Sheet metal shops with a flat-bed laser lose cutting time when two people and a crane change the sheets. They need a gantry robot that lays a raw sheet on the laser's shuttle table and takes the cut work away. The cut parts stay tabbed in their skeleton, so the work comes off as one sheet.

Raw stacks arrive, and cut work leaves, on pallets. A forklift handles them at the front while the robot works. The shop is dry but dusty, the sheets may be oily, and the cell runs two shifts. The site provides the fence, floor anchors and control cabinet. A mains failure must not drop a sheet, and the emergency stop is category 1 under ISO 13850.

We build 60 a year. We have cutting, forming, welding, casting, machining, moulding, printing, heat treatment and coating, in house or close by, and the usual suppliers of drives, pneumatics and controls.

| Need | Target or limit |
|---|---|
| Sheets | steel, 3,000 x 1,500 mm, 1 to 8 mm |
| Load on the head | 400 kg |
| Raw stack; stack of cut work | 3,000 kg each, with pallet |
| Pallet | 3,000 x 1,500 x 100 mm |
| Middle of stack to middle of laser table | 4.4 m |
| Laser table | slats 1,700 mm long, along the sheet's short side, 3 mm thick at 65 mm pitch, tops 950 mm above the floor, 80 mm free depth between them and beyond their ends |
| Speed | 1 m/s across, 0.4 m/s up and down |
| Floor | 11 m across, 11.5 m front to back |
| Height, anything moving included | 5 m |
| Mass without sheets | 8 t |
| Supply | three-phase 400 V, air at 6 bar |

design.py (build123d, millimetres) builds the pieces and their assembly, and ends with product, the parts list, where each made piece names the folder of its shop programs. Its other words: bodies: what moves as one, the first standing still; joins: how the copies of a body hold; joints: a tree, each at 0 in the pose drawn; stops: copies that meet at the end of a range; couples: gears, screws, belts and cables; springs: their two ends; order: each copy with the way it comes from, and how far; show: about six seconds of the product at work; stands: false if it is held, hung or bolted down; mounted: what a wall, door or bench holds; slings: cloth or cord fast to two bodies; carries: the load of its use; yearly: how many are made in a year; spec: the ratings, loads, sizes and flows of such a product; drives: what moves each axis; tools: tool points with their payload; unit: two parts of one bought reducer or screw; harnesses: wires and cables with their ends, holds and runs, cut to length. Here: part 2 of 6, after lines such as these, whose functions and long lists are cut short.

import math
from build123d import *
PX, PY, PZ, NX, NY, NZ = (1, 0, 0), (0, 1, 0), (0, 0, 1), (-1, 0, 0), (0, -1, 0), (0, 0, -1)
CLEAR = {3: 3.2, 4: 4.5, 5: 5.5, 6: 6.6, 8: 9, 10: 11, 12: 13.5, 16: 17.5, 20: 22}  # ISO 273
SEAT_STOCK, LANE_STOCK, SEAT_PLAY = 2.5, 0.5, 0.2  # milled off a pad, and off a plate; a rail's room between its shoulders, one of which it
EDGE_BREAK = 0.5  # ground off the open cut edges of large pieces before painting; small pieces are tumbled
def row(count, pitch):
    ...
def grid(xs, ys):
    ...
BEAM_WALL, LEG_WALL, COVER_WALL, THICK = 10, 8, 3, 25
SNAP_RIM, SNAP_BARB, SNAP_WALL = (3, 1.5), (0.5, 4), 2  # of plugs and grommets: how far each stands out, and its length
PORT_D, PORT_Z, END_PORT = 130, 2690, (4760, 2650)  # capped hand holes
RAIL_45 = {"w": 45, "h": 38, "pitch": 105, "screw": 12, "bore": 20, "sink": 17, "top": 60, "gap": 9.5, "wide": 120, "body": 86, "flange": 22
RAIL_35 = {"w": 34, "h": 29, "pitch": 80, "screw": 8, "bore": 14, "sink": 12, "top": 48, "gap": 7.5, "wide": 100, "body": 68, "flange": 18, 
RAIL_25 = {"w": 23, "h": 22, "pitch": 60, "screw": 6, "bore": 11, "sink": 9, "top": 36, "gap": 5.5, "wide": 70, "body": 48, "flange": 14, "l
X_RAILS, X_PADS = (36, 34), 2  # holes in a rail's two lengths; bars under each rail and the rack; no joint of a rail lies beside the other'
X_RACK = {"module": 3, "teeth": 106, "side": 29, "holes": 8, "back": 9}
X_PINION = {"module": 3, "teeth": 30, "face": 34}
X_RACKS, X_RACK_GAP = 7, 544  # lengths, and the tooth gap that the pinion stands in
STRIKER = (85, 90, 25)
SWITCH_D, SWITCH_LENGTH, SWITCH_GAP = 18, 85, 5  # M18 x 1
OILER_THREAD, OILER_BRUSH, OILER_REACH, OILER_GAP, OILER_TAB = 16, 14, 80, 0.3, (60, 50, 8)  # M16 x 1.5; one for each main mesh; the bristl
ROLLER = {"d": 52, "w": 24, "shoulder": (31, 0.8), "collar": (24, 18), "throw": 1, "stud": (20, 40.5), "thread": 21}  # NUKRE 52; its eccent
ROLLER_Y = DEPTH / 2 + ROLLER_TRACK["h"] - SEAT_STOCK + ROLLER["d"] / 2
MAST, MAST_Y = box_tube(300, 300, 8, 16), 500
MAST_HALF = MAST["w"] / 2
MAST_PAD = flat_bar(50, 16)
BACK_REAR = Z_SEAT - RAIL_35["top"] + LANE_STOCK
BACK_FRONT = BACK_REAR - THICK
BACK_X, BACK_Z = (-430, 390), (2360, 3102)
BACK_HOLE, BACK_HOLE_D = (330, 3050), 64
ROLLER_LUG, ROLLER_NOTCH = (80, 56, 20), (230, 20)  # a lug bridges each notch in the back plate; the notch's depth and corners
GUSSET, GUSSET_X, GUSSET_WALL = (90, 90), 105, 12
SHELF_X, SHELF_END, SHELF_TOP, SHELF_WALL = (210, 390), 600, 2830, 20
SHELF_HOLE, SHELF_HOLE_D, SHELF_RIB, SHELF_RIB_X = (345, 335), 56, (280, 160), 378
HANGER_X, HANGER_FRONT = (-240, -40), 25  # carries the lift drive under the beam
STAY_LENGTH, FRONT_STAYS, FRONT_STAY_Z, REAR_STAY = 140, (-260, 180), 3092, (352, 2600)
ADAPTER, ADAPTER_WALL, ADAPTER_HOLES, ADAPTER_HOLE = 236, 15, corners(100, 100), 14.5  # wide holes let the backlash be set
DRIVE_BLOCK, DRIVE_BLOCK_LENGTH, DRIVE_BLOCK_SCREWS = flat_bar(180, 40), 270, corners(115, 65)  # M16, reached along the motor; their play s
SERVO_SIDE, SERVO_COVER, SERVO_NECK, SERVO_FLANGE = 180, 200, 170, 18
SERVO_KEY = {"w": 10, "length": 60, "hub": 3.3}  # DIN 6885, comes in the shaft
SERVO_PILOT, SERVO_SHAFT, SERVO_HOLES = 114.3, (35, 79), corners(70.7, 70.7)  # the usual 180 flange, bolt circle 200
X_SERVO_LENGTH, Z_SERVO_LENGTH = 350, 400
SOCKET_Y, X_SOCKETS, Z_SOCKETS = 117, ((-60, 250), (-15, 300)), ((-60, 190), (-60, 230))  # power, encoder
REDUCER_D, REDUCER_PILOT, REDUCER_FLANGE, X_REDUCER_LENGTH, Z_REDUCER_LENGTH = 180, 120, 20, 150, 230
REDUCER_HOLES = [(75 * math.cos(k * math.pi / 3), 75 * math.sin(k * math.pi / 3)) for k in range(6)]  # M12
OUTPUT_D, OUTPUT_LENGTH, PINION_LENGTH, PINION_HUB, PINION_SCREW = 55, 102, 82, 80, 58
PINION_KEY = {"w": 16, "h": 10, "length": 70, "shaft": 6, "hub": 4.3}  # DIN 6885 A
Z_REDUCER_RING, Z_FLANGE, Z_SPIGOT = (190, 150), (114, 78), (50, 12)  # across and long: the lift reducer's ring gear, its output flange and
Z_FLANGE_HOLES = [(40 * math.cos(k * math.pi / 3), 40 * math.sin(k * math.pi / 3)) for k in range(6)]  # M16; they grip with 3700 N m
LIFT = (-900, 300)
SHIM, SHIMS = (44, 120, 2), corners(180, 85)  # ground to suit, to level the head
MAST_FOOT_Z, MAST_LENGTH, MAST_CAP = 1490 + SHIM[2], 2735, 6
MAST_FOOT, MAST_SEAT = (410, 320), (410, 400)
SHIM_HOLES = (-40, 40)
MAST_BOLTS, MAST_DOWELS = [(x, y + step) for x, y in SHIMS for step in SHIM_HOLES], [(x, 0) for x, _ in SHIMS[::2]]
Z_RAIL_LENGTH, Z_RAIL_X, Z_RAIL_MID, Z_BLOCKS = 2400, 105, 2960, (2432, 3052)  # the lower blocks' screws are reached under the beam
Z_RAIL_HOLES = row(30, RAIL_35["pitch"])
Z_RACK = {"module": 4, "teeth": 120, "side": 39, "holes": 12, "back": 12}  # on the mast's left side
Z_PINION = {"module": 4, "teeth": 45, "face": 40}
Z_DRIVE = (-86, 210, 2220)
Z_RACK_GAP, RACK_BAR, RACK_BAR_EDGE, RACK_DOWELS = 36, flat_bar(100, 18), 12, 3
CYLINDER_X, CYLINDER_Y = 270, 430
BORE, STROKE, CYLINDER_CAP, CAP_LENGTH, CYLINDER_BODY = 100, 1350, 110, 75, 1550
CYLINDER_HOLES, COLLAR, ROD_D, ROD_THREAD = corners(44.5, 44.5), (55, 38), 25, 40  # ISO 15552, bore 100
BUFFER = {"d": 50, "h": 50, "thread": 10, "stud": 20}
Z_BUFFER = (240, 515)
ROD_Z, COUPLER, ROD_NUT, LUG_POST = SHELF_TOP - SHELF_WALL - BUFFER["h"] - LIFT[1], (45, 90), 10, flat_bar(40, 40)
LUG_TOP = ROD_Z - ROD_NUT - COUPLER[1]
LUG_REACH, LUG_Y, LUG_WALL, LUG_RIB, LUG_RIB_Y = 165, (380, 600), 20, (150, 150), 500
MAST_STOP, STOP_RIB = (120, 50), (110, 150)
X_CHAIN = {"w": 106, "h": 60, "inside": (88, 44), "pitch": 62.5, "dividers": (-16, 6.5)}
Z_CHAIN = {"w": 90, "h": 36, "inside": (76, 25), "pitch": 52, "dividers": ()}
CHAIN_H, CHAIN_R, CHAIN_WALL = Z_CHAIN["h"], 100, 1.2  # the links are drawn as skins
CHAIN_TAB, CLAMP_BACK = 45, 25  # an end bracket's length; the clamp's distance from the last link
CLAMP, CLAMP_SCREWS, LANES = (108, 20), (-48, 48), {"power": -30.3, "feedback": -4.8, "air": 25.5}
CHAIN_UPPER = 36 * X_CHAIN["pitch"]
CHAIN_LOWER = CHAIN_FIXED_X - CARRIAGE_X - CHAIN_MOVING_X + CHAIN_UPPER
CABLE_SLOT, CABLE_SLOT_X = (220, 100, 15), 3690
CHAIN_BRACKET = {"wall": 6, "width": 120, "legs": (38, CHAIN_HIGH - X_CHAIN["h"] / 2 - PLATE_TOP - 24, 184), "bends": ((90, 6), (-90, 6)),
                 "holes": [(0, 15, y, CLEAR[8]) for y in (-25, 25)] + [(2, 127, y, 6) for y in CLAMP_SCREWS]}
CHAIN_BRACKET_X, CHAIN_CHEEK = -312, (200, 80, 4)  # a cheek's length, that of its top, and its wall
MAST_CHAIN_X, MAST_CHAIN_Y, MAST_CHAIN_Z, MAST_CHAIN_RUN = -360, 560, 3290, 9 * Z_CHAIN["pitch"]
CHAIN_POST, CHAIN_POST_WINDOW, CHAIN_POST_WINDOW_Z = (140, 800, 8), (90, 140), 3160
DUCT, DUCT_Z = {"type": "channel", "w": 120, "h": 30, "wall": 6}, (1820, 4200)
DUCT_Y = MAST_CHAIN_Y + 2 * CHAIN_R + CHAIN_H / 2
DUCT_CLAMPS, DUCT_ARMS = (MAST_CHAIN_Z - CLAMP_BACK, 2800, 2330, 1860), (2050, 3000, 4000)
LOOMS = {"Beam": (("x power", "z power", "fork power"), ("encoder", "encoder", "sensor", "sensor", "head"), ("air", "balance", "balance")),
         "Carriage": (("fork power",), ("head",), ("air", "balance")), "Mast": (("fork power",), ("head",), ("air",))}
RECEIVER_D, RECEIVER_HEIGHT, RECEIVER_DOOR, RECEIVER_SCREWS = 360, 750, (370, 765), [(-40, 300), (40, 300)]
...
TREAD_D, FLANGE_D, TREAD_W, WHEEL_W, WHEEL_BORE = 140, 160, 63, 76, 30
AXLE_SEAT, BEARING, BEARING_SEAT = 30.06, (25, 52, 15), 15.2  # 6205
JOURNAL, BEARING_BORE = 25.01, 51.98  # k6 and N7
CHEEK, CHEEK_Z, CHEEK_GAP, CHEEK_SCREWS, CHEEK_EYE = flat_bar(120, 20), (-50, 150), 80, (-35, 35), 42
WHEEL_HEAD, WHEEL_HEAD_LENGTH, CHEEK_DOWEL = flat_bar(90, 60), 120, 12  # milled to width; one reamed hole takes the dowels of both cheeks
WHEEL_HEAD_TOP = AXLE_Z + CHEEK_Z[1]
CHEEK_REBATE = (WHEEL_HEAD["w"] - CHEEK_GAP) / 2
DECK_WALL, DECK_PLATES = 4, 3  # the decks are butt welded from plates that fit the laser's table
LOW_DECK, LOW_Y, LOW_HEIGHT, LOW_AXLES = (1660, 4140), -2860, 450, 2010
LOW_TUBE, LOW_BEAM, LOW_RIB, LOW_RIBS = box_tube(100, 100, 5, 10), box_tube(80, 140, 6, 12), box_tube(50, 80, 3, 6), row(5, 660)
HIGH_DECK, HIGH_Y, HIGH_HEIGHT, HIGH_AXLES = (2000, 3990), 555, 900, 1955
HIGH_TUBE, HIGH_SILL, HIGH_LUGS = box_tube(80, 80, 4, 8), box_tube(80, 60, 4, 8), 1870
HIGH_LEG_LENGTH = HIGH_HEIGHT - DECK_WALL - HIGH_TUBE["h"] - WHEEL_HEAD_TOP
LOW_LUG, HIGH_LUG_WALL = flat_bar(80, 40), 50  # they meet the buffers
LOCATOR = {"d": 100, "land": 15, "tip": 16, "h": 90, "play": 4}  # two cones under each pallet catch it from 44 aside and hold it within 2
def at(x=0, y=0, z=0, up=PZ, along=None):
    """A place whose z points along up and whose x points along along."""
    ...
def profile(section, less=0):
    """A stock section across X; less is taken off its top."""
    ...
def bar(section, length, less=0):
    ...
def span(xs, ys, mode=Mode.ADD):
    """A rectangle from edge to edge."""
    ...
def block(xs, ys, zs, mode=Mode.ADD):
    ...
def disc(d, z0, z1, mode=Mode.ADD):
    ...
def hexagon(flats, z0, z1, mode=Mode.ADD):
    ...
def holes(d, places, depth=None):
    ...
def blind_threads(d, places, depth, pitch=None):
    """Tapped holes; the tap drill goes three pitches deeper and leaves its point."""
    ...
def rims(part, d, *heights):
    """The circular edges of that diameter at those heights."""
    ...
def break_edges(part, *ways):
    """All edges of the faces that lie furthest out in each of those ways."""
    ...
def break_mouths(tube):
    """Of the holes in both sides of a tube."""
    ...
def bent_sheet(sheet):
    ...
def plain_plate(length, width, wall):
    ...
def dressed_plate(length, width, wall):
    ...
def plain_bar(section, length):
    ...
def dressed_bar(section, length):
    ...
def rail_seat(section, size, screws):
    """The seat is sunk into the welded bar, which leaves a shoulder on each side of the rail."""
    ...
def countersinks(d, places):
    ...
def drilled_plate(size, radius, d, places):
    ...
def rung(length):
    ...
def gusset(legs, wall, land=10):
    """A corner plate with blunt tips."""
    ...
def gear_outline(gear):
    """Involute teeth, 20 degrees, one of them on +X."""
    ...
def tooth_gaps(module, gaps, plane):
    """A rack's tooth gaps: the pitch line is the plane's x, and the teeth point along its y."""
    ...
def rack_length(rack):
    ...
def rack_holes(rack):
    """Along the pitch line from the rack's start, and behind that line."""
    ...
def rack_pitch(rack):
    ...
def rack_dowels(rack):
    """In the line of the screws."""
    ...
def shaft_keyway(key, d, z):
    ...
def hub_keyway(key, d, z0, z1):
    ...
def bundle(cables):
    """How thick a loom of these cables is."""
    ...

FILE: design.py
def make_roller_lug():
    with BuildPart() as plate:
        with BuildSketch():
            span(row(2, ROLLER_LUG[0]), (0, ROLLER_LUG[1]))
        extrude(amount=ROLLER_LUG[2])
        holes(ROLLER["collar"][0], [(0, ROLLER_Y - BACK_FRONT)])
        chamfer(rims(plate, ROLLER["collar"][0], 0, ROLLER_LUG[2]), EDGE_BREAK)
    return plate.part


def make_carriage_gusset():
    return gusset(GUSSET, GUSSET_WALL)


def make_cylinder_shelf():
    with BuildPart() as plate:
        with BuildSketch():
            span(SHELF_X, (BACK_REAR, SHELF_END))
        extrude(amount=SHELF_WALL)
        break_edges(plate, PZ, NZ)
        holes(SHELF_HOLE_D, [SHELF_HOLE])
        with Locations((CYLINDER_X, CYLINDER_Y)):
            Hole(COLLAR[0] / 2 + 2)
            holes(CLEAR[10], CYLINDER_HOLES)
        holes(BUFFER["thread"], [Z_BUFFER, (Z_BUFFER[0] + BUFFER["d"], Z_BUFFER[1])])
    return plate.part


def make_shelf_rib():
    return gusset(SHELF_RIB, GUSSET_WALL)


def make_drive_shelf():
    with BuildPart() as plate:
        with BuildSketch():
            span(HANGER_X, (HANGER_FRONT, BACK_FRONT))
        extrude(amount=THICK)
    return plate.part


def make_drive_hanger():
    """The origin is on the lift reducer's axis; the mouth opens toward the mast."""
    rear, mouth = DRIVE_BLOCK["w"] / 2, REDUCER_D + 4
    with BuildPart() as plate:
        with BuildSketch() as outline:
            span((HANGER_FRONT - Z_DRIVE[1], rear), (-DRIVE_BLOCK_LENGTH / 2, BACK_Z[0] - Z_DRIVE[2]))
            chamfer(outline.vertices().group_by(Axis.X)[0].sort_by(Axis.Y)[0], 80)
            Circle(mouth / 2, mode=Mode.SUBTRACT)
            span((0, rear), row(2, mouth), Mode.SUBTRACT)
        extrude(amount=THICK)
        holes(16, [(y, x) for x, y in DRIVE_BLOCK_SCREWS])
    return plate.part


def make_lubricator_tab():
    return drilled_plate(OILER_TAB, 4, OILER_THREAD, [(0, 0)])


def make_strike_plate():
    return plain_plate(*STRIKER)


def make_chain_post():
    with BuildPart() as plate:
        with BuildSketch():
            span(row(2, CHAIN_POST[0]), (0, CHAIN_POST[1]))
            with Locations((0, CHAIN_POST_WINDOW_Z - SHELF_TOP)):
                RectangleRounded(*CHAIN_POST_WINDOW, 10, mode=Mode.SUBTRACT)
        extrude(amount=CHAIN_POST[2])
        break_edges(plate, PZ, NZ)
        holes(6, grid(CLAMP_SCREWS, [MAST_CHAIN_Z - CLAMP_BACK - SHELF_TOP]))
    return plate.part


def make_cable_stay():
    return rung(STAY_LENGTH)


def make_chain_bracket():
    return bent_sheet(CHAIN_BRACKET)


def make_chain_cheek():
    """The origin is on the bracket's upright, level with its shelf; X points along the chain."""
    (length, top, wall), foot, height = CHAIN_CHEEK, -CHAIN_BRACKET["legs"][1] - 2 * CHAIN_BRACKET["wall"], X_CHAIN["h"]
    with BuildPart() as plate:
        with BuildSketch():
            Polygon((0, foot), (20, foot), (length, -10), (length, height), (length - top, height), (length - top, 0), (0, 0), align=None)
        extrude(amount=wall)
    return plate.part


def make_reducer_plate():
    with BuildPart() as plate:
        with BuildSketch():
            RectangleRounded(ADAPTER, ADAPTER, 5)
        extrude(amount=ADAPTER_WALL)
        Hole(REDUCER_PILOT / 2)
        chamfer(rims(plate, REDUCER_PILOT, ADAPTER_WALL), 1)
        holes(CLEAR[12], REDUCER_HOLES)
        holes(ADAPTER_HOLE, ADAPTER_HOLES)
    return plate.part


def make_reducer_mount():
    """The origin is on the reducer's axis, in the middle of the thickness; X points up."""
    with BuildPart() as mount:
        bar(DRIVE_BLOCK, DRIVE_BLOCK_LENGTH)
        Hole(REDUCER_PILOT / 2)
        chamfer(rims(mount, REDUCER_PILOT, DRIVE_BLOCK["h"] / 2), 1)
        holes(CLEAR[12], REDUCER_HOLES)
        holes(CLEAR[16], DRIVE_BLOCK_SCREWS)
    return mount.part


def make_traverse_pinion():
    with BuildPart() as wheel:
        extrude(gear_outline(X_PINION), amount=X_PINION["face"])
        disc(PINION_HUB, 0, PINION_LENGTH)
        Hole(OUTPUT_D / 2)
        chamfer(rims(wheel, OUTPUT_D, PINION_LENGTH) + rims(wheel, PINION_HUB, PINION_LENGTH), 1)
        hub_keyway(PINION_KEY, OUTPUT_D, 0, PINION_LENGTH)
        holes(8, [at(PINION_HUB / 2, 0, PINION_SCREW, PX)], PINION_HUB / 4)  # set screw over the key
    return wheel.part


def make_lift_pinion():
    """Screwed to the reducer's flange, and centred on its spigot."""
    with BuildPart() as wheel:
        extrude(gear_outline(Z_PINION), amount=Z_PINION["face"])
        Hole(Z_SPIGOT[0] / 2)
        chamfer(rims(wheel, Z_SPIGOT[0], Z_PINION["face"]), 1)
        holes(CLEAR[16], Z_FLANGE_HOLES)
    return wheel.part


# ---- Mast ----
def make_mast_tube():
    """X runs up the mast, and Z points to its back."""
    with BuildPart() as tube:
        bar(MAST, MAST_LENGTH)
        holes(6, [(BOX_Z + z - MAST_FOOT_Z - MAST_LENGTH / 2, x, MAST_HALF) for x, z in BOX_SCREWS], MAST["wall"])
    return tube.part


def make_mast_cap():
    with BuildPart() as plate:
        with BuildSketch():
            RectangleRounded(MAST["w"], MAST["h"], MAST["r"])
        extrude(amount=MAST_CAP)
    return plate.part


def mast_flange(size, bolt_hole):
    with BuildPart() as plate:
        with BuildSketch():
            RectangleRounded(*size, 15)
            RectangleRounded(200, 200, 40, mode=Mode.SUBTRACT)  # vents and drains the tube
        extrude(amount=THICK)
        break_edges(plate, PZ, NZ)
        holes(bolt_hole, MAST_BOLTS)
        holes(12, MAST_DOWELS)
    return plate.part


def make_mast_foot():
    return mast_flange(MAST_FOOT, CLEAR[16])


def make_mast_pad():
    return rail_seat(MAST_PAD, RAIL_35, len(Z_RAIL_HOLES))


def make_rack_bar():
    with BuildPart() as piece:
        bar(RACK_BAR, rack_length(Z_RACK), SEAT_STOCK)
        with Locations((0, RACK_BAR["w"] / 2 - RACK_BAR_EDGE)):
            holes(8, grid(row(Z_RACK["holes"], rack_pitch(Z_RACK)), [0]))
            holes(12, [(x - rack_length(Z_RACK) / 2, 0) for x, _ in rack_dowels(Z_RACK)])
    return piece.part


def make_rod_lug():
    with BuildPart() as plate:
        with BuildSketch():
            Polygon((0, LUG_Y[0] + 50), (60, LUG_Y[0]), (LUG_REACH, LUG_Y[0]), (LUG_REACH, LUG_Y[1]), (0, LUG_Y[1]), align=None)  # clears the rack bar
        extrude(amount=LUG_WALL)
        holes(21, [(CYLINDER_X - MAST_HALF, CYLINDER_Y)])
    return plate.part


def make_lug_rib():
    return gusset(LUG_RIB, GUSSET_WALL)


def make_lug_post():
    return plain_bar(LUG_POST, ROD_Z - LUG_TOP)


def make_mast_stop():
    return plain_plate(*MAST_STOP, THICK)


def make_stop_rib():
    return gusset(STOP_RIB, GUSSET_WALL)


def make_mast_duct():
    with BuildPart() as duct:
        bar(DUCT, DUCT_Z[1] - DUCT_Z[0])
        break_edges(duct, PX, NX)
        holes(6, grid([z - sum(DUCT_Z) / 2 for z in DUCT_CLAMPS], CLAMP_SCREWS))
    return duct.part


def make_duct_arm():
    """From the mast's back to the duct's side; the origin is the middle of the mast's back."""
    x, y = MAST_CHAIN_X + DUCT["w"] / 2, DUCT_Y - MAST_Y - MAST_HALF
    with BuildPart() as plate:
        with BuildSketch():
            Polygon((-130, 0), (-20, 0), (-20, 15), (x + 20, y + DUCT["h"]), (x, y + DUCT["h"]), (x, y), align=None)
        extrude(amount=LEG_WALL)
    return plate.part


def make_head_box():
    return bent_sheet(BOX)


def make_head_box_lid():
    return bent_sheet(BOX_LID)


def make_head_board():
    with BuildPart() as board:
        with BuildSketch():
            Rectangle(*BOARD[:2])
        extrude(amount=BOARD[2])
        holes(CLEAR[3], BOARD_HOLES)
    return board.part


# ---- Head frame ----
def make_mast_seat():
    return mast_flange(MAST_SEAT, 16)


def make_levelling_shim():
    return drilled_plate(SHIM, 4, CLEAR[16], grid([0], SHIM_HOLES))


def make_middle_tube():
    with BuildPart() as tube:
        bar(FRAME_TUBE, MIDDLE_LENGTH)
        break_edges(tube, PX, NX)
        holes(PASS_HOLE, [at(up=PY)])
        break_mouths(tube)
    return tube.part


def make_side_tube():
    return plain_bar(FRAME_TUBE, SIDE_LENGTH)


def make_short_tube():
    return plain_bar(FRAME_TUBE, SHORT_LENGTH)


def make_cross_tube():
    with BuildPart() as tube:
        bar(CROSS_TUBE, 2 * CROSS_HALF)
        holes(PASS_HOLE, [at(x, up=PY) for x in (-END_HOLE_X, 0, END_HOLE_X)])
        break_mouths(tube)
        holes(10, [at(x, up=PY) for x in BEARING_BOLTS])
        holes(RAIL_25["screw"], [(FORK_RAIL_MID + x, 0, CROSS_TUBE["h"] / 2) for x in FORK_RAIL_HOLES], CROSS_TUBE["wall"])
    return tube.part


def make_fork_rail_pad():
    return rail_seat(FORK_RAIL_PAD, RAIL_25, len(FORK_RAIL_HOLES))


def make_cup_cylinder_pad():
    with BuildPart() as pad:
        bar(LIFTER_PAD, LIFTER_PAD_LENGTH, SEAT_STOCK)
        holes(8, [(x, LIFTER_Z + z - FRAME_Z) for x, z in LIFTER_SCREWS])
    return pad.part


def make_switch_tab():
    return drilled_plate(CUP_SWITCH_TAB, 4, SWITCH_D, [(CUP_SWITCH[0] - SHORT_X - CUP_SWITCH_TAB[0] / 2, 0)])


def make_fork_stop():
    with BuildPart() as plate:
        with BuildSketch():
            Rectangle(CROSS_GAP, CROSS_TUBE["h"] - 10)
        extrude(amount=ARM_PAD)
        holes(FORK_BUFFER["thread"], FORK_BUFFERS)
    return plate.part


def make_beam_hanger():
    top, foot, height = CROSS_OUT - CROSS_Y + 5, HANGER_FOOT[1] / 2 - 10, FRAME_TOP - HANGER_UNDER
    with BuildPart() as plate:
        with BuildSketch():
            Polygon((-foot, 0), (foot, 0), (foot, 10), (top, height), (-top, height), (-foot, 10), align=None)
        extrude(amount=HANGER_WALL)
    return plate.part


def make_hanger_gusset():
    return gusset(HANGER_GUSSET, GUSSET_WALL)


def make_hanger_rib():
    (foot, top), height = HANGER_RIB, FRAME_UNDER - HANGER_UNDER
    with BuildPart() as plate:
        with BuildSketch():
            Polygon((0, 0), (foot, 0), (top, height - 10), (top, height), (0, height), align=None)
        extrude(amount=GUSSET_WALL)
    return plate.part


def make_hanger_foot():
    return drilled_plate((*HANGER_FOOT, HANGER_WALL), 5, CLEAR[10], HANGER_SCREWS)


# ---- Cup frame ----
def make_cup_runner():
    return dressed_bar(RUNNER, 2 * (CUP_ARM_START + CUP_TUBE["w"] + CUP_FRAME_GAP))


def make_runner_tie():
    return plain_bar(RUNNER, 2 * RUNNER_X - RUNNER["w"])


def make_runner_pad():
    return drilled_plate(RUNNER_PAD, 5, CLEAR[10], YOKE_SCREWS)


def make_cup_arm_tie():
    return plain_bar(CUP_TUBE, OUTER_CUPS[3] - OUTER_CUPS[2] - CUP_TUBE["w"])


def cup_tube(length, cups):
    with BuildPart() as tube:
        bar(CUP_TUBE, length)
        break_edges(tube, PX, NX)
        holes(GUIDE_D + 0.5, grid(cups, [0]))
    return tube.part


def make_cup_arm():
    return cup_tube(CUP_ARM_LENGTH, [CUP_ROWS[1] - CUP_ARM_START - CUP_ARM_LENGTH / 2])


def make_cup_end_bar():
    return cup_tube(CUP_RAIL_LENGTH, OUTER_CUPS)


def make_cup_bar():
    return cup_tube(CUP_BAR_LENGTH, [x - (SIDE_X + SHORT_X) / 2 for x in INNER_CUPS[2:]])


def make_switch_post():
    with BuildPart() as plate:
        with BuildSketch():
            span(row(2, SWITCH_POST[0]), (0, SWITCH_POST[1]))
        extrude(amount=SWITCH_POST[2])
        holes(SWITCH_D, [(0, z - FRAME_TOP) for z in FORK_SWITCHES])
    return plate.part


def make_ejector_plate():
    return drilled_plate(EJECTOR_PLATE, 5, 6, EJECTOR_SCREWS)


def make_probe_plate():
    near = MIDDLE_Y + FRAME_HALF - PROBE_AT[1]
    with BuildPart() as plate:
        with BuildSketch():
            span(row(2, PROBE_PLATE[0]), (near, near + PROBE_PLATE[1]))
        extrude(amount=PROBE_PLATE[2])
        Hole(PROBE_D / 2)
    return plate.part


def make_cup_stem():
    with BuildPart() as stem:
        disc(STEM_HEAD[0], 0, STEM_HEAD[1])
        disc(STEM_D, 0, STEM_SHOULDER)
        disc(STEM_THREAD, 0, STEM_LENGTH)
        chamfer(rims(stem, STEM_THREAD, STEM_LENGTH), 0.8)
        chamfer(rims(stem, STEM_D, STEM_SHOULDER), 0.4)
        Hole(STEM_BORE / 2)
        blind_threads(CUP_THREAD[0], [at(up=NZ)], CUP_THREAD[2] + 2, CUP_THREAD[1])
        shaft_keyway(STEM_SLOT, GUIDE_BORE, STEM_SLOT_AT)
    return stem.part


def make_cup_guide():
    with BuildPart() as guide:
        disc(GUIDE_NOSE[0], 0, GUIDE_NOSE[1])
        disc(GUIDE_FLANGE[0], GUIDE_NOSE[1], GUIDE_NOSE[1] + GUIDE_FLANGE[1])
        disc(GUIDE_D, GUIDE_NOSE[1], GUIDE_LENGTH)
        Hole(GUIDE_BORE / 2)
        chamfer(rims(guide, GUIDE_D, GUIDE_LENGTH), 1)
        holes(3, [at(GUIDE_FLANGE[0] / 2, 0, GUIDE_SCREW, PX)], GUIDE_FLANGE[0] / 2)
    return guide.part


def make_cup_spring():
    with BuildPart() as spring:
        disc(CUP_SPRING["outer"], 0, CUP_SPRING["fitted_length"])
        Hole(CUP_SPRING["outer"] / 2 - CUP_SPRING["wire"])
    return spring.part


# ---- Forks ----
def make_guide_beam():
    with BuildPart() as tube:
        bar(GUIDE_BEAM, COMB_LENGTH)
        break_edges(tube, PX, NX)
        holes(PASS_HOLE, [at(x, up=PY) for x in TINES])
    return tube.part


def make_guide_beam_end():
    with BuildPart() as plate:
        with BuildSketch():
            RectangleRounded(GUIDE_BEAM["w"] - 2 * GUIDE_BEAM["wall"], GUIDE_BEAM["h"] - 2 * GUIDE_BEAM["wall"], GUIDE_BEAM["r"])
            RectangleRounded(70, 50, 5, mode=Mode.SUBTRACT)
        extrude(amount=DECK_WALL)
    return plate.part


def make_guide_beam_pad():
    """Its tongue carries the stripper."""
    with BuildPart() as plate:
        with BuildSketch():
            RectangleRounded(*HANGER_FOOT, 5)
            span((STRIPPER_X + STRIPPER_WALL + STRIPPER_TUBE["w"] - GUIDE_BEAM_X, 0), row(2, STRIPPER_TONGUE))
        extrude(amount=GUIDE_PAD)
        break_edges(plate, PZ, NZ)
        holes(10, HANGER_SCREWS)
    return plate.part


def make_stripper_bar():
    return dressed_bar(STRIPPER_TUBE, 2 * STRIPPER_LENGTH)


def make_stripper_comb():
    """The origin is level with the tines' axes; the fingers end level with their undersides."""
    (finger, slot), under = STRIPPER_FINGER, -TINE["d"] / 2
    with BuildPart() as plate:
        with BuildSketch() as outline:
            span(row(2, STRIPPER_LENGTH), STRIPPER_BACK)
            with Locations(*grid(STRIPPER_TINES, [0])):
                span(row(2, finger), (under, STRIPPER_BACK[0]))
                span(row(2, slot), (under, 0), Mode.SUBTRACT)
                Circle(slot / 2, mode=Mode.SUBTRACT)
            fillet(outline.vertices().group_by(Axis.Y)[0], STRIPPER_TIP_R)
        extrude(amount=STRIPPER_WALL)
        break_edges(plate, PZ, NZ)
    return plate.part

def make_tine_sleeve():
    with BuildPart() as sleeve:
        disc(SLEEVE_COLLAR[0], 0, SLEEVE_COLLAR[1])
        disc(SLEEVE_D, 0, SLEEVE_LENGTH)
        with BuildSketch(Plane.XY.offset(CIRCLIP_AT)):
            Circle(SLEEVE_COLLAR[0] / 2)
            Circle(CIRCLIP_GROOVE[0] / 2, mode=Mode.SUBTRACT)
        extrude(amount=CIRCLIP_GROOVE[1], mode=Mode.SUBTRACT)
        Hole(SLEEVE_BORE / 2)
        chamfer(rims(sleeve, SLEEVE_D, SLEEVE_LENGTH) + rims(sleeve, SLEEVE_BORE, 0), 1)
        chamfer(rims(sleeve, SLEEVE_D, CIRCLIP_AT), 0.5)
    return sleeve.part


def make_tine():
    """The tip is at -X, cut back on top so that it slips under the sheet."""
    lean = math.radians(TINE_MITRE)
    with BuildPart() as tine:
        extrude(profile(TINE), amount=-TINE_LENGTH - TINE["d"])
        split(bisect_by=Plane((-TINE_LENGTH, 0, 0), z_dir=(math.cos(lean), 0, -math.sin(lean))))
    return tine.part


def make_comb_spine():
    top = SPINE["h"] / 2
    with BuildPart() as tube:
        bar(SPINE, COMB_LENGTH)
        break_edges(tube, PX, NX)
        holes(SPINE_HOLE, [at(x, up=PY) for x in TINES])
        break_mouths(tube)
        holes(6, [(x, y, top) for x, y in grid(TINES, TINE_SCREWS)], SPINE["wall"])
    return tube.part


def make_spine_pad():
    return drilled_plate((*POST_FOOT, ARM_PAD), 4, 8, POST_SCREWS)


def make_comb_arm():
    return dressed_bar(ARM, COMB_OUT - ARM_START)


def make_arm_post():
    return plain_bar(ARM, POST_LENGTH)


def make_post_foot():
    with BuildPart() as plate:
        with BuildSketch():
            RectangleRounded(*POST_FOOT, 4)
        extrude(amount=ARM_PAD)
        holes(CLEAR[8], POST_SCREWS + [(0, 0)])  # the middle one vents the post
    return plate.part


def make_post_shim():
    return drilled_plate((*POST_FOOT, SHIM[2]), 4, CLEAR[8], POST_SCREWS)


def make_rack_shim():
    return drilled_plate((RACK_POST["w"], RACK_POST["h"], SHIM[2]), 2, CLEAR[8], grid(RACK_POST_SCREWS, [0]))


def make_arm_gusset():
    return gusset(ARM_GUSSET, LEG_WALL)


def make_arm_pad():
    with BuildPart() as plate:
        with BuildSketch():
            RectangleRounded(*BLOCK_PAD, 4)
        extrude(amount=ARM_PAD)
        holes(CLEAR[8], RAIL_25["holes"])
    return plate.part


def make_rack_post_pad():
    with BuildPart() as plate:
        with BuildSketch():
            span(row(2, RACK_POST["w"]), (-ARM["w"] / 2, CROSS_SPLIT - 2))
        extrude(amount=ARM_PAD)
    return plate.part


def rack_post(length):
    with BuildPart() as post:
        bar(RACK_POST, length)
        blind_threads(8, [at(length / 2, y, 0, PX) for y in RACK_POST_SCREWS], 16)
    return post.part


def make_short_rack_post():
    return rack_post(SHORT_POST)


def make_long_rack_post():
    return rack_post(LONG_POST)


def make_fork_rack():
    """The origin is under the gap that the pinion stands in when the forks are open."""
    module = FORK_PINION["module"]
    with BuildPart() as rack:
        block((ARM_START, ARM_START + FORK_RACK_LENGTH), row(2, FORK_RACK["w"]), row(2, FORK_RACK["h"]))
        extrude(tooth_gaps(module, FORK_RACK_GAPS, Plane(at(0, FORK_RACK["w"] / 2, FORK_RACK["h"] / 2 - module, NY))), amount=FORK_RACK["w"], mode=Mode.SUBTRACT)
        countersinks(8, [at(post + x, 0, -FORK_RACK["h"] / 2, NZ) for post, x in grid(RACK_POSTS, RACK_POST_SCREWS)])  # the lower racks pass 5 over the cup frame
    return rack.part


def make_front_pinion_shaft():
    """The origin is the middle of the teeth; Z points to the torque tube."""
    with BuildPart() as shaft:
        extrude(gear_outline(FORK_PINION), amount=FORK_PINION["face"] / 2, both=True)
        disc(SHAFT_D, 0, STUB[0])
        disc(STUB_D, 0, STUB[1])
        chamfer(rims(shaft, STUB_D, STUB[1]), 1)
        holes(PIN_D, [at(z=PIN_AT, up=PX)])
    return shaft.part


def make_rear_pinion_shaft():
    end = -FORK_DRIVE_AT - GEARBOX_SHAFT
    with BuildPart() as shaft:
        add(make_front_pinion_shaft())
        disc(SHAFT_D, end, 0)
        chamfer(rims(shaft, SHAFT_D, end), 1)
        shaft_keyway(SHAFT_KEY, SHAFT_D, -FORK_DRIVE_AT - GEARBOX_KEY_AT)
    return shaft.part


def make_torque_tube():
    with BuildPart() as tube:
        bar(TORQUE_TUBE, TORQUE_TUBE_LENGTH)
        holes(PIN_D, grid(row(2, 2 * (CROSS_Y - PIN_AT)), [0]))
    return tube.part


def make_gearmotor_pad():
    with BuildPart() as plate:
        with BuildSketch():
            Rectangle(*MOTOR_PAD[:2])
        extrude(amount=MOTOR_PAD[2])
        Hole(PASS_HOLE / 2 + 2)
        holes(8, GEARBOX_HOLES)
    return plate.part


# ---- Tracks ----
def make_track_channel():
    return dressed_bar(CHANNEL, CHANNEL_LENGTH)


def make_track_tie():
    with BuildPart() as tie_bar:
        bar(TIE, TRACK_GAP)
        Hole(4)  # M8, for the earth screw
    return tie_bar.part


def make_anchor_tab():
    with BuildPart() as tab:
        bar(TIE, TAB_LENGTH)
        holes(14, [(TAB_HOLE - TAB_LENGTH / 2, 0)])
    return tab.part


def track_plate(shoulder, *steps, arches=False):
    """Stands between two rails, with a tongue in each; steps are the widths and heights of what rises between the wheels."""
    with BuildSketch() as outline:
        span(row(2, TRACK_GAP - 4), (0, shoulder))
        span(row(2, HIGH_GAUGE - LOW_GAUGE - 2 * CHANNEL["wall"]), (CHANNEL["wall"], shoulder))
        for width, height in steps:
            span(row(2, width), (0, height))
            fillet(outline.vertices().group_by(Axis.Y)[-1], 8)
        if arches:
            with Locations(*grid(LOOP_X, [0])):
                RectangleRounded(ARCH[0], 2 * ARCH[1], 6, mode=Mode.SUBTRACT)
    return outline.sketch


def make_track_end_plate():
    with BuildPart() as plate:
        extrude(track_plate(END_PLATE_SHOULDER, END_PLATE_TOP), amount=TRACK_PLATE)
        break_edges(plate, PZ, NZ)
    return plate.part


def stop_plate(outline):
    with BuildPart() as plate:
        extrude(outline, amount=THICK)
        break_edges(plate, PZ, NZ)
        holes(BUFFER["thread"], grid(CART_BUFFERS, [CART_BUFFER_Z]))
    return plate.part


def make_track_stop_plate():
    return stop_plate(track_plate(END_PLATE_SHOULDER, END_PLATE_TOP))


def make_rear_stop_plate():
    return stop_plate(track_plate(BRIDGE_HEIGHT, (CART_DRIVE_PLATE[0], LUG_UNDER), END_PLATE_TOP, arches=True))


def make_switch_bridge_side():
    with BuildPart() as plate:
        extrude(track_plate(BRIDGE_HEIGHT, arches=True), amount=TRACK_PLATE)
        break_edges(plate, PZ, NZ)
        holes(8, [at(x, BRIDGE_HEIGHT, TRACK_PLATE / 2, PY) for x in BRIDGE_SCREWS])
    return plate.part


def make_switch_bridge_top():
    return drilled_plate(BRIDGE, 10, CLEAR[8], grid(BRIDGE_SCREWS, row(2, 2 * BRIDGE_SIDES)))


def make_idler_plate():
    with BuildPart() as plate:
        add(plain_plate(*IDLER_PLATE))
        holes(16, grid(LOOP_X, [0]))
    return plate.part


def make_cart_drive_plate():
    with BuildPart() as plate:
        add(drilled_plate(CART_DRIVE_PLATE, 10, CLEAR[8], grid(BRIDGE_SCREWS, row(2, 2 * CART_DRIVE_SIDES))))
        with Locations(*grid(LOOP_X, [0])):
            Hole(PASS_HOLE / 2)
            holes(8, GEARBOX_HOLES)
    return plate.part


def make_sprocket_shaft():
    """Hangs by its head in the gearmotor's hollow shaft."""
    (tip, neck), (head, height) = SPROCKET_SHAFT, SPROCKET_SHAFT_HEAD
    with BuildPart() as shaft:
        disc(SHAFT_D, tip, neck)
        disc(head, neck, neck + height)
        chamfer(rims(shaft, SHAFT_D, tip), 1)
        for z in (SPROCKET_KEY_AT, GEARBOX_KEY_AT):
            shaft_keyway(SHAFT_KEY, SHAFT_D, z)
    return shaft.part


def make_guide_tie():
    with BuildPart() as tie_bar:
        bar(GUIDE_TIE, TRACK_GAP)
        holes(5, grid(DRAW_RUNS, [0]))
    return tie_bar.part


def make_switch_block():
    with BuildPart() as post:
        bar(SWITCH_BLOCK, SWITCH_BLOCK_HEIGHT)
        blind_threads(5, [at(SWITCH_BLOCK_HEIGHT / 2, y, 0, PX) for y in PAD_SWITCH_SCREWS], 10)
    return post.part


# ---- Carts ----
def make_low_long_tube():
    return plain_bar(LOW_BEAM, LOW_DECK[1] - 2 * LOW_TUBE["w"])


def make_low_end_tube():
    return plain_bar(LOW_TUBE, LOW_DECK[0] - 2 * DECK_WALL)


def make_low_tube_cap():
    return plain_plate(LOW_TUBE["w"], LOW_TUBE["h"], DECK_WALL)


def make_low_cross_tube():
    return plain_bar(LOW_RIB, 2 * LOW_GAUGE - LOW_BEAM["w"])


def make_low_leg():
    return plain_bar(HIGH_TUBE, LOW_HEIGHT - DECK_WALL - LOW_TUBE["h"] - WHEEL_HEAD_TOP)


def make_low_deck_plate():
    return dressed_plate(LOW_DECK[0], LOW_DECK[1] / DECK_PLATES, DECK_WALL)


def make_low_lug():
    return plain_bar(LOW_LUG, LOW_HEIGHT - DECK_WALL - LOW_TUBE["h"] - LUG_UNDER)


def make_high_long_tube():
    return plain_bar(HIGH_TUBE, HIGH_DECK[1] - 2 * DECK_WALL)


def make_high_tube_cap():
    return plain_plate(HIGH_TUBE["w"], HIGH_TUBE["h"], DECK_WALL)


def make_high_cross_tube():
    return plain_bar(HIGH_TUBE, 2 * HIGH_GAUGE - HIGH_TUBE["w"])


def make_high_leg():
    return plain_bar(HIGH_TUBE, HIGH_LEG_LENGTH)


def make_high_sill():
    return plain_bar(HIGH_SILL, 2 * HIGH_AXLES - WHEEL_HEAD_LENGTH)


def make_high_deck_plate():
    return dressed_plate(HIGH_DECK[0], HIGH_DECK[1] / DECK_PLATES, DECK_WALL)


def make_high_lug():
    sill, top = HIGH_GAUGE - HIGH_SILL["w"] / 2 - TRACK_MID - CART_BUFFERS[1], WHEEL_HEAD_TOP - HIGH_SILL["r"] - LUG_UNDER
    with BuildPart() as plate:
        with BuildSketch():
            Polygon((-25, 0), (25, 0), (sill, top - 45), (sill, top), (20, top), (-25, top - 45), align=None)
        extrude(amount=HIGH_LUG_WALL)
    return plate.part


def make_tow_plate():
    with BuildPart() as plate:
        with BuildSketch():
            span(TOW_PLATE[0], row(2, TOW_PLATE[1]))
        extrude(amount=TOW_PLATE[2])
        holes(8, TOW_SCREWS)
    return plate.part


def make_pallet_locator():
    r = LOCATOR["d"] / 2
    with BuildPart() as cone:
        with BuildSketch(Plane.XZ):
            Polygon((0, 0), (r, 0), (r, LOCATOR["land"]), (LOCATOR["tip"] / 2, LOCATOR["h"]), (0, LOCATOR["h"]), align=None)
        revolve(axis=Axis.Z)
    return cone.part


def make_wheel_head():
    side = WHEEL_HEAD["w"] / 2
    with BuildPart() as head:
        bar(WHEEL_HEAD, WHEEL_HEAD_LENGTH)
        blind_threads(12, [at(x, s * side, 0, (0, s, 0)) for x, s in grid(CHEEK_SCREWS, (-1, 1))], 24)
        holes(CHEEK_DOWEL, [at(up=PY)])
    return head.part


def make_wheel_cheek():
    """The origin is on the axle, in the middle of the thickness; X points up, Z toward the wheel."""
    inner = CHEEK["h"] / 2
    with BuildPart() as cheek:
        block(CHEEK_Z, row(2, CHEEK["w"]), (-inner, inner))
        block((CHEEK_Z[1] - WHEEL_HEAD["h"], CHEEK_Z[1]), row(2, CHEEK["w"]), (inner - CHEEK_REBATE, inner), Mode.SUBTRACT)  # the wheel head sits on this step
        disc(BEARING_BORE, inner - BEARING_SEAT, inner, Mode.SUBTRACT)
        Hole(CHEEK_EYE / 2)
        chamfer(rims(cheek, BEARING_BORE, inner), 1)
        holes(CLEAR[12], grid([CHEEK_Z[1] - WHEEL_HEAD["h"] / 2], CHEEK_SCREWS))
        holes(CHEEK_DOWEL, [(CHEEK_Z[1] - WHEEL_HEAD["h"] / 2, 0)])
    return cheek.part


def make_cart_wheel():
    with BuildPart() as wheel:
        disc(TREAD_D, -WHEEL_W / 2, WHEEL_W / 2)
        for side in (-1, 1):
            disc(FLANGE_D, side * TREAD_W / 2, side * WHEEL_W / 2)
        Hole(WHEEL_BORE / 2)
        chamfer(rims(wheel, FLANGE_D, *row(2, WHEEL_W)) + rims(wheel, WHEEL_BORE, WHEEL_W / 2), 1)
        chamfer(rims(wheel, FLANGE_D, *row(2, TREAD_W)), EDGE_BREAK)
    return wheel.part


def make_plain_cart_wheel():
    """The left wheels guide a cart; the right ones have no flanges, so the gauge may be 8 out."""
    with BuildPart() as wheel:
        disc(TREAD_D, -WHEEL_W / 2, WHEEL_W / 2)
        Hole(WHEEL_BORE / 2)
        chamfer(rims(wheel, TREAD_D, *row(2, WHEEL_W)) + rims(wheel, WHEEL_BORE, WHEEL_W / 2), 1)
    return wheel.part


def make_idle_axle():
    ends = row(2, CHEEK_GAP + 2 * BEARING[2] + 4)
    with BuildPart() as shaft:
        disc(JOURNAL, *ends)
        disc(AXLE_SEAT, *row(2, CHEEK_GAP))
        chamfer(rims(shaft, JOURNAL, *ends), 1)
        chamfer(rims(shaft, AXLE_SEAT, *row(2, CHEEK_GAP)), 0.5)
    return shaft.part


# ---- Bought units ----
def rail_section(size, play=0):
    w, waist, h = size["w"] / 2 + play, 0.37 * size["w"] + play, size["h"]
    side = [(w, -play), (w, 0.45 * h + play), (waist, 0.58 * h + play), (waist, 0.68 * h - play), (w, 0.8 * h - play), (w, h + play)]
    with BuildSketch(Plane.YZ) as sketch:
        Polygon(*side, *[(-y, z) for y, z in reversed(side)], align=None)
    return sketch.sketch


def profile_rail(size, length, screws):
    with BuildPart() as rail:
        extrude(rail_section(size), amount=length / 2, both=True)
        with Locations(*[(x, 0, size["h"]) for x in screws]):
            CounterBoreHole(CLEAR[size["screw"]] / 2, size["bore"] / 2, size["sink"], size["h"])
    return rail.part


def rail_block(size):
    with BuildPart() as runner:
        block(row(2, size["steel"]), row(2, size["body"]), (size["gap"], size["top"]))
        block(row(2, size["steel"]), row(2, size["wide"]), (size["top"] - size["flange"], size["top"]))
        block(row(2, size["long"]), row(2, size["body"] - 2), (size["gap"], size["top"] - 2))  # end caps and wipers
        extrude(rail_section(size, 0.05), amount=size["long"], both=True, mode=Mode.SUBTRACT)
        holes(size["thread"], [(x, y, size["top"]) for x, y in size["holes"]], size["flange"])
    return runner.part


def make_traverse_rail():
    return profile_rail(RAIL_45, X_RAILS[0] * RAIL_45["pitch"], row(X_RAILS[0], RAIL_45["pitch"]))


def make_short_traverse_rail():
    return profile_rail(RAIL_45, X_RAILS[1] * RAIL_45["pitch"], row(X_RAILS[1], RAIL_45["pitch"]))


def make_traverse_block():
    return rail_block(RAIL_45)


def make_lift_rail():
    return profile_rail(RAIL_35, Z_RAIL_LENGTH, Z_RAIL_HOLES)


def make_lift_block():
    return rail_block(RAIL_35)


def make_fork_rail():
    return profile_rail(RAIL_25, FORK_RAIL_LENGTH, FORK_RAIL_HOLES)


def make_fork_block():
    return rail_block(RAIL_25)


def make_support_roller_stud():
    """Its shoulder lies on z = 0, and the collar's throw points to +X."""
    (shoulder, rise), (collar, grip), (d, length) = ROLLER["shoulder"], ROLLER["collar"], ROLLER["stud"]
    with BuildPart() as pin:
        disc(d, -length, 0)
        chamfer(rims(pin, d, -length), 1)
        with Locations((ROLLER["throw"], 0)):
            disc(collar - 0.04, -grip, 0)
        disc(shoulder, 0, ROLLER["w"] + 2 * rise)
        disc(shoulder + 8, rise + 4, rise + ROLLER["w"] - 4)  # rolling elements
        hexagon(10, ROLLER["w"] - 5, ROLLER["w"] + 2 * rise, Mode.SUBTRACT)
    return pin.part


def make_support_roller_ring():
    shoulder, rise = ROLLER["shoulder"]
    with BuildPart() as ring:
        disc(ROLLER["d"], rise, rise + ROLLER["w"])  # its crown of R500 is not drawn
        chamfer(rims(ring, ROLLER["d"], rise, rise + ROLLER["w"]), 1)
        Hole(shoulder / 2 + 0.05)
        disc(shoulder + 8.1, rise + 3.95, rise + ROLLER["w"] - 3.95, Mode.SUBTRACT)  # raceway
    return ring.part


def gear_rack(size):
    """It begins and ends in the middle of a gap, so that lengths can be butted."""
    module, side = size["module"], size["side"]
    with BuildPart() as rack:
        block((0, rack_length(size)), (module - side, module), (0, side))
        extrude(tooth_gaps(module, range(size["teeth"] + 1), Plane.XY), amount=side, mode=Mode.SUBTRACT)
        with Locations(*[(x, y, side) for x, y in rack_holes(size)]):
            CounterBoreHole(CLEAR[8] / 2, 7, 9, side)
    return rack.part


def make_traverse_rack():
    # The seven lengths are drawn as one piece
    length = gear_rack(X_RACK)
    with BuildPart() as rack:
        add([Pos(k * rack_length(X_RACK)) * length for k in range(X_RACKS)])
    return rack.part


def make_lift_rack():
    with BuildPart() as rack:
        add(gear_rack(Z_RACK))
        holes(12, rack_dowels(Z_RACK))  # reamed with the rack bar
    return rack.part


def servo_stator(length, sockets, way):
    """The flange's face is on z = 0, and the shaft points to -Z."""
    with BuildPart() as case:
        with BuildSketch():
            Rectangle(SERVO_SIDE, SERVO_SIDE)
            with GridLocations(SERVO_SIDE, SERVO_SIDE, 2, 2):
                Rectangle(68, 68, mode=Mode.SUBTRACT)  # room for the flange screws
        extrude(amount=SERVO_NECK)
        block(row(2, SERVO_SIDE), row(2, SERVO_SIDE), (0, SERVO_FLANGE))
        block(row(2, SERVO_COVER), row(2, SERVO_COVER), (SERVO_NECK, length))
        disc(SERVO_PILOT - 0.04, -3, 0)
        for x, z in sockets:
            with Locations(at(x, SOCKET_Y, z, way)):
                disc(26, -10, 0)
                block((-18, 18), (-18, 18), (-40, -10))
        with Locations(*[(x, y, length) for x, y in SERVO_HOLES]):
            CounterBoreHole(CLEAR[12] / 2, 10, length - SERVO_FLANGE, length)
        disc(SERVO_SHAFT[0] + 0.1, -3, length - 20, Mode.SUBTRACT)
        disc(112, 38, 242, Mode.SUBTRACT)  # air gap
        disc(132, 268, length - 20, Mode.SUBTRACT)  # room of brake and encoder
    return case.part


def servo_rotor(length):
    with BuildPart() as rotor:
        disc(SERVO_SHAFT[0], -SERVO_SHAFT[1], length - 21)
        chamfer(rims(rotor, SERVO_SHAFT[0], -SERVO_SHAFT[1]), 1)
        block((0, SERVO_SHAFT[0] / 2 + 3), row(2, SERVO_KEY["w"]), (5 - SERVO_SHAFT[1], 5 - SERVO_SHAFT[1] + SERVO_KEY["length"]))
        disc(110, 38.2, 241.8)  # magnets
        disc(125, 295, 307)  # brake disc
        disc(60, length - 35, length - 32)  # encoder disc
    return rotor.part


def make_traverse_servo_stator():
    return servo_stator(X_SERVO_LENGTH, X_SOCKETS, NZ)


def make_traverse_servo_rotor():
    return servo_rotor(X_SERVO_LENGTH)


def make_lift_servo_stator():
    return servo_stator(Z_SERVO_LENGTH, Z_SOCKETS, NX)


def make_lift_servo_rotor():
    return servo_rotor(Z_SERVO_LENGTH)


def reducer_case(length):
    """The output face is on z = 0, and the motor sits on its top."""
    with BuildPart() as case:
        disc(REDUCER_D, 0, length - REDUCER_FLANGE)
        block(row(2, SERVO_SIDE + 4), row(2, SERVO_SIDE + 4), (length - REDUCER_FLANGE, length))
        disc(REDUCER_PILOT - 0.04, -8, 0)
        disc(60.1, -8, length, Mode.SUBTRACT)
        disc(70.1, -8, 10, Mode.SUBTRACT)
        disc(122, 9.8, length - 90.8, Mode.SUBTRACT)
        disc(85.1, length - 70.2, length - 49.8, Mode.SUBTRACT)
        disc(SERVO_PILOT, length - 5, length, Mode.SUBTRACT)
        holes(12, REDUCER_HOLES, 22)
        holes(12, [(x, y, length) for x, y in SERVO_HOLES], REDUCER_FLANGE)
    return case.part


def make_traverse_reducer_output():
    with BuildPart() as shaft:
        disc(OUTPUT_D, -OUTPUT_LENGTH, 0)
        chamfer(rims(shaft, OUTPUT_D, -OUTPUT_LENGTH), 1)
        disc(70, PINION_LENGTH - OUTPUT_LENGTH, 10)
        disc(120, 10, X_REDUCER_LENGTH - 91)  # planet carrier
        shaft_keyway(PINION_KEY, OUTPUT_D, PINION_LENGTH / 2 - OUTPUT_LENGTH)
    return shaft.part


def reducer_input():
    """The keyed hub on the sun gear, from the motor's flange."""
    with BuildPart() as hub:
        disc(60, -90.5, -10)
        disc(85, -70, -50)  # its bearing
        disc(SERVO_SHAFT[0], -SERVO_SHAFT[1] - 1, -10, Mode.SUBTRACT)
        hub_keyway(SERVO_KEY, SERVO_SHAFT[0], -SERVO_SHAFT[1], -10)
    return hub.part


def make_traverse_reducer_case():
    return reducer_case(X_REDUCER_LENGTH)


def make_traverse_reducer_input():
    return reducer_input()


def make_lift_reducer_case():
    with BuildPart() as case:
        disc(Z_REDUCER_RING[0], 0, Z_REDUCER_RING[1])
        Hole(REDUCER_D / 2 - 1)
        add(reducer_case(Z_REDUCER_LENGTH))
        disc(100.1, -8, 10, Mode.SUBTRACT)
    return case.part


def make_lift_reducer_output():
    (flange, reach), spigot = Z_FLANGE, Z_SPIGOT[0] - 0.02
    with BuildPart() as shaft:
        disc(120, 10, Z_REDUCER_LENGTH - 91)  # planet carrier
        disc(100, -10, 10)
        disc(flange, -reach, -10)
        disc(spigot, -reach - Z_SPIGOT[1], -reach)
        chamfer(rims(shaft, spigot, -reach - Z_SPIGOT[1]), 1)
        holes(16, [(x, y, -reach) for x, y in Z_FLANGE_HOLES], 28)
    return shaft.part


def make_lift_reducer_input():
    return reducer_input()


def gearmotor_case(cowl, length, socket, way):
    """The mounting face is on z = 0, round the hollow shaft; the motor lies along X."""
    with BuildPart() as case:
        with BuildSketch() as outline:
            span((-72, 72), (-72, 102))
            fillet(outline.vertices(), 15)
        extrude(amount=GEARBOX)
        with BuildSketch(Plane(at(97, WORM_SIZE, 86, PX))):
            Circle(cowl / 2 - 10)
            with PolarLocations(cowl / 2 - 8, 24):
                Rectangle(14, 4)  # cooling fins
        extrude(amount=length)
        with Locations(at(97, WORM_SIZE, 86, PX)):
            disc(70, -35, -15)
            disc(120, -15, 0)
            disc(cowl, length, length + 85)  # over fan, brake and encoder
        block((110, 270), (WORM_SIZE + cowl / 2 - 18, WORM_SIZE + cowl / 2 + 57), (26, 146))  # inverter
        with Locations(at(*socket, way)):
            disc(26, -12, 0)
        holes(CLEAR[8], GEARBOX_HOLES)
        Hole(20.05)
        disc(94, 70.8, 101.2, Mode.SUBTRACT)
    return case.part


def gearmotor_output():
    with BuildPart() as shaft:
        disc(40, 1, GEARBOX - 1)
        disc(92, 71, 101)  # worm wheel
        Hole(SHAFT_D / 2)
        hub_keyway(SHAFT_KEY, SHAFT_D, 0, GEARBOX)
    return shaft.part


def make_fork_gearmotor_case():
    return gearmotor_case(FORK_MOTOR_D, 220, FORK_SOCKET, NZ)


def make_fork_gearmotor_output():
    return gearmotor_output()


def make_cart_gearmotor_case():
    return gearmotor_case(CART_MOTOR_D, 190, CART_SOCKET, NX)


def make_cart_gearmotor_output():
    return gearmotor_output()


def make_balance_cylinder_body():
    """Stands on its front cap, with the rod pointing down and the port toward +X."""
    with BuildPart() as body:
        disc(BORE + 6, 0, CYLINDER_BODY)
        for z in (0, CYLINDER_BODY - CAP_LENGTH):
            block(row(2, CYLINDER_CAP), row(2, CYLINDER_CAP), (z, z + CAP_LENGTH))
        disc(COLLAR[0], -COLLAR[1], CYLINDER_BODY + 10)
        with Locations(at(CYLINDER_CAP / 2, 0, 25, PX)):
            disc(28, 0, 32)  # G1/2 push-in elbow
        with Locations((CYLINDER_CAP / 2 + 18, 0)):
            disc(24, 25, 55)
        disc(BORE, CAP_LENGTH, CYLINDER_BODY - CAP_LENGTH, Mode.SUBTRACT)
        disc(ROD_D + 0.1, -COLLAR[1], CAP_LENGTH, Mode.SUBTRACT)
        disc(16, CYLINDER_BODY - CAP_LENGTH, CYLINDER_BODY + 10, Mode.SUBTRACT)  # breather
        holes(10, CYLINDER_HOLES, 18)
    return body.part


def make_balance_cylinder_rod():
    """The origin is the shoulder over the thread; the lift uses the middle of the stroke."""
    piston = SHELF_TOP + CAP_LENGTH - ROD_Z + (STROKE - LIFT[1] - LIFT[0]) / 2
    with BuildPart() as rod:
        disc(20, -ROD_THREAD, 0)
        chamfer(rims(rod, 20, -ROD_THREAD), 1)
        disc(ROD_D, 0, piston)
        disc(BORE - 0.1, piston, piston + CYLINDER_BODY - 2 * CAP_LENGTH - STROKE)
    return rod.part


def make_rod_coupler():
    """Stands on the lug, with the rod screwed into its top."""
    d, length = COUPLER
    with BuildPart() as coupler:
        disc(20, -ROD_THREAD, 0)
        chamfer(rims(coupler, 20, -ROD_THREAD), 1)
        disc(d, 0, length / 2)
        hexagon(30, length / 2, length)
        disc(20, length - ROD_THREAD + 5, length, Mode.SUBTRACT)
    return coupler.part


def make_cup_cylinder_body():
    """The rods leave it on z = 0, and its mounting face is toward +Y."""
    (width, depth, height), (reach, y, z) = LIFTER["body"], LIFTER_PORT
    with BuildPart() as body:
        block(row(2, width), row(2, depth), (0, height))
        chamfer(body.edges().filter_by(Axis.Z), 4)
        with Locations(at(reach, y, z, PX), at(-reach, y, z, NX), (0, 0, height + 15)):
            disc(14, -15, 0)
        disc(LIFTER["bore"], 15, height - 15, Mode.SUBTRACT)
        disc(LIFTER["rod"] + 0.1, 0, 15, Mode.SUBTRACT)
        holes(LIFTER["guide"] + 0.1, grid(LIFTER["guides"], [0]))
        holes(CLEAR[8], [at(u, 0, v, PY) for u, v in LIFTER_SCREWS])
    return body.part


def make_cup_cylinder_rod():
    """Yoke, rods and piston, run out; the origin is the body's."""
    (width, depth, wall), height, top = LIFTER["yoke"], LIFTER["body"][2], -CUP_LIFT - LIFTER["gap"]
    with BuildPart() as rod:
        block(row(2, width), row(2, depth), (top - wall, top))
        holes(10, YOKE_SCREWS)
        disc(LIFTER["rod"], top, 15)
        disc(LIFTER["bore"] - 0.1, 15, height - 15 - CUP_LIFT)
        with Locations(*grid(LIFTER["guides"], [0])):
            disc(LIFTER["guide"], top, height / 2)
    return rod.part


def make_peel_cylinder_body():
    """Stands on the tube, with its threaded nose through it."""
    with BuildPart() as body:
        disc(PEEL["bore"] + 6, 0, PEEL["barrel"])
        disc(GUIDE_D, -PEEL["nose"], 0)
        with Locations(at(*PEEL["port"], NY)):
            disc(14, -17, 0)
        disc(PEEL["bore"], 10, 25 + PEEL["stroke"], Mode.SUBTRACT)
        Hole(GUIDE_BORE / 2)
    return body.part


def make_peel_cylinder_rod():
    """Takes the place of a stem; the origin is the body's."""
    foot, shoulder = STEM_Z - CUP_TOP, PEEL_VALVE_Z - CUP_TOP
    with BuildPart() as rod:
        disc(18, foot, foot + 15)
        disc(STEM_D, foot, shoulder)
        disc(STEM_THREAD, shoulder, shoulder + STEM_LENGTH - STEM_SHOULDER)
        disc(PEEL["bore"] - 0.1, 10, 25)
        Hole(STEM_BORE / 2)
        disc(CUP_THREAD[0], foot, foot + CUP_THREAD[2] + 2, Mode.SUBTRACT)
    return rod.part


def make_air_receiver():
    with BuildPart() as vessel:
        disc(RECEIVER_D, 0, RECEIVER_HEIGHT - 30)
        fillet(rims(vessel, RECEIVER_D, RECEIVER_HEIGHT - 30), 70)
        block((-60, 60), (0, RECEIVER_SCREWS[0][1] + 20), (0, 8))
        with Locations(*RECEIVER_PORTS):
            disc(24, RECEIVER_HEIGHT - 30, RECEIVER_HEIGHT)
        disc(RECEIVER_D - 6, 8, RECEIVER_HEIGHT - 100, Mode.SUBTRACT)
        holes(8, [(x, y, RECEIVER_HEIGHT) for x, y in RECEIVER_PORTS], 100)
        holes(CLEAR[10], RECEIVER_SCREWS)
    return vessel.part


def chain_link(size, inset):
    """Each side has an outer and an inner skin; the cross bars lie at the inside height."""
    (width, height), pin, edge = size["inside"], size["pitch"] / 2, size["h"] / 2
    skins = (size["w"] / 2 - inset - CHAIN_WALL / 2, width / 2 + CHAIN_WALL / 2)
    with BuildPart() as link:
        with BuildSketch(*[Plane.XY.offset(s * z) for z in skins for s in (-1, 1)]):
            Polygon(*[(s * x, s * y) for s in (1, -1) for x, y in ((pin, -edge), (pin + 10, 6 - edge), (pin + 10, edge - 6), (pin, edge))], align=None)
            Rectangle(size["pitch"] - 24, size["h"] - 18, mode=Mode.SUBTRACT)
        extrude(amount=CHAIN_WALL / 2, both=True)
        with GridLocations(0, height + CHAIN_WALL, 1, 2):
            Box(16, CHAIN_WALL, 2 * skins[0])
        for y in size["dividers"]:
            with Locations((0, 0, -y)):
                Box(10, height + CHAIN_WALL, CHAIN_WALL)
    return link.part


def energy_chain(size, fixed, moving, moving_side):
    """The bend is round the origin, and both runs go to +X: the fixed one at -Y, the moving one at +Y."""
    skin, pitch = (size["h"] - CHAIN_WALL) / 2, size["pitch"]
    turn = 180 // round(math.pi * CHAIN_R / pitch)
    lower, upper = ([Pos((k + 0.5) * pitch, y) for k in range(int(length // pitch))] for length, y in ((fixed, -CHAIN_R), (moving, CHAIN_R)))
    links = upper[::-1] + [Rot(0, 0, angle) * Pos(0, CHAIN_R * math.cos(math.radians(turn / 2))) for angle in range(turn // 2, 180, turn)] + lower
    outer, inner = chain_link(size, 0), chain_link(size, CHAIN_WALL / 2)
    with BuildPart() as chain:
        add([place * (inner if k % 2 else outer) for k, place in enumerate(links)])
        ends = [at(fixed, -CHAIN_R - skin, 0, PY), at(moving, CHAIN_R + moving_side * skin, 0, PY)]
        with Locations(*ends):  # end brackets
            block((-14, CHAIN_TAB), row(2, CLAMP[0]), row(2, CHAIN_WALL))
            holes(CLEAR[6], grid([CLAMP_BACK], CLAMP_SCREWS), CHAIN_WALL)
    return chain.part


def make_traverse_energy_chain():
    return energy_chain(X_CHAIN, CHAIN_LOWER, CHAIN_UPPER, -1)


def make_lift_energy_chain():
    return energy_chain(Z_CHAIN, MAST_CHAIN_RUN, MAST_CHAIN_RUN, 1)

def cable_clamp(loom, packing, height=CHAIN_H):
    """A split block for three looms along X; the origin is in their plane. packing is what lies under it."""
    with BuildPart() as clamp:
        block(row(2, CLAMP[1]), row(2, CLAMP[0]), (packing - height / 2, height / 2))
        for y, cables in zip(LANES.values(), LOOMS[loom]):
            holes(bundle(cables), [at(0, y, 0, PX)])
        holes(CLEAR[6], grid([0], CLAMP_SCREWS))
    return clamp.part


def make_traverse_chain_clamp():
    return cable_clamp("Beam", CHAIN_WALL, X_CHAIN["h"])


def make_carriage_cable_clamp():
    return cable_clamp("Carriage", 0)


def make_lift_chain_clamp():
    return cable_clamp("Mast", CHAIN_WALL)


def make_duct_cable_clamp():
    return cable_clamp("Mast", 0)


def snap_in(hole, wall, closed=False):
    """A plug or grommet for a hole of that outline: its rim lies on z = 0, and its barb catches behind the wall."""
    with BuildPart() as plug:
        for grow, z0, z1, mode in ((0, -wall - SNAP_BARB[1], 0, Mode.ADD), (SNAP_RIM[0], 0, SNAP_RIM[1], Mode.ADD), (SNAP_BARB[0], -wall - SNAP_BARB[1], -wall - 0.2, Mode.ADD),
                                   (-SNAP_WALL, -wall - SNAP_BARB[1] + closed * SNAP_WALL, SNAP_RIM[1], Mode.SUBTRACT)):
            with BuildSketch(Plane.XY.offset(z0)):
                if len(hole) == 1:
                    Circle(hole[0] / 2 + grow)
                else:
                    RectangleRounded(hole[0] + 2 * grow, hole[1] + 2 * grow, hole[2] + grow)
            extrude(amount=z1 - z0, mode=mode)
        chamfer(plug.faces().sort_by(Axis.Z)[0].outer_wire().edges(), 1.5)
    return plug.part


def make_port_cap():
    return snap_in([PORT_D], BEAM_WALL, closed=True)


def make_beam_grommet():
    return snap_in(CABLE_SLOT, BEAM_WALL)


def make_back_plate_grommet():
    return snap_in([BACK_HOLE_D], THICK)


def make_shelf_grommet():
    return snap_in([SHELF_HOLE_D], SHELF_WALL)


def make_sleeve_circlip():
    with BuildPart() as clip:
        with BuildSketch():
            Circle(CIRCLIP_GROOVE[0] / 2 + 5)
            Circle(CIRCLIP_GROOVE[0] / 2, mode=Mode.SUBTRACT)
            span((0, SLEEVE_D), (-3, 3), Mode.SUBTRACT)
        extrude(amount=2)
    return clip.part


def rubber_buffer(size):
    with BuildPart() as buffer:
        disc(size["d"], 0, size["h"])
        fillet(rims(buffer, size["d"], size["h"]), 3)
        disc(size["thread"], -size["stud"], 0)
    return buffer.part
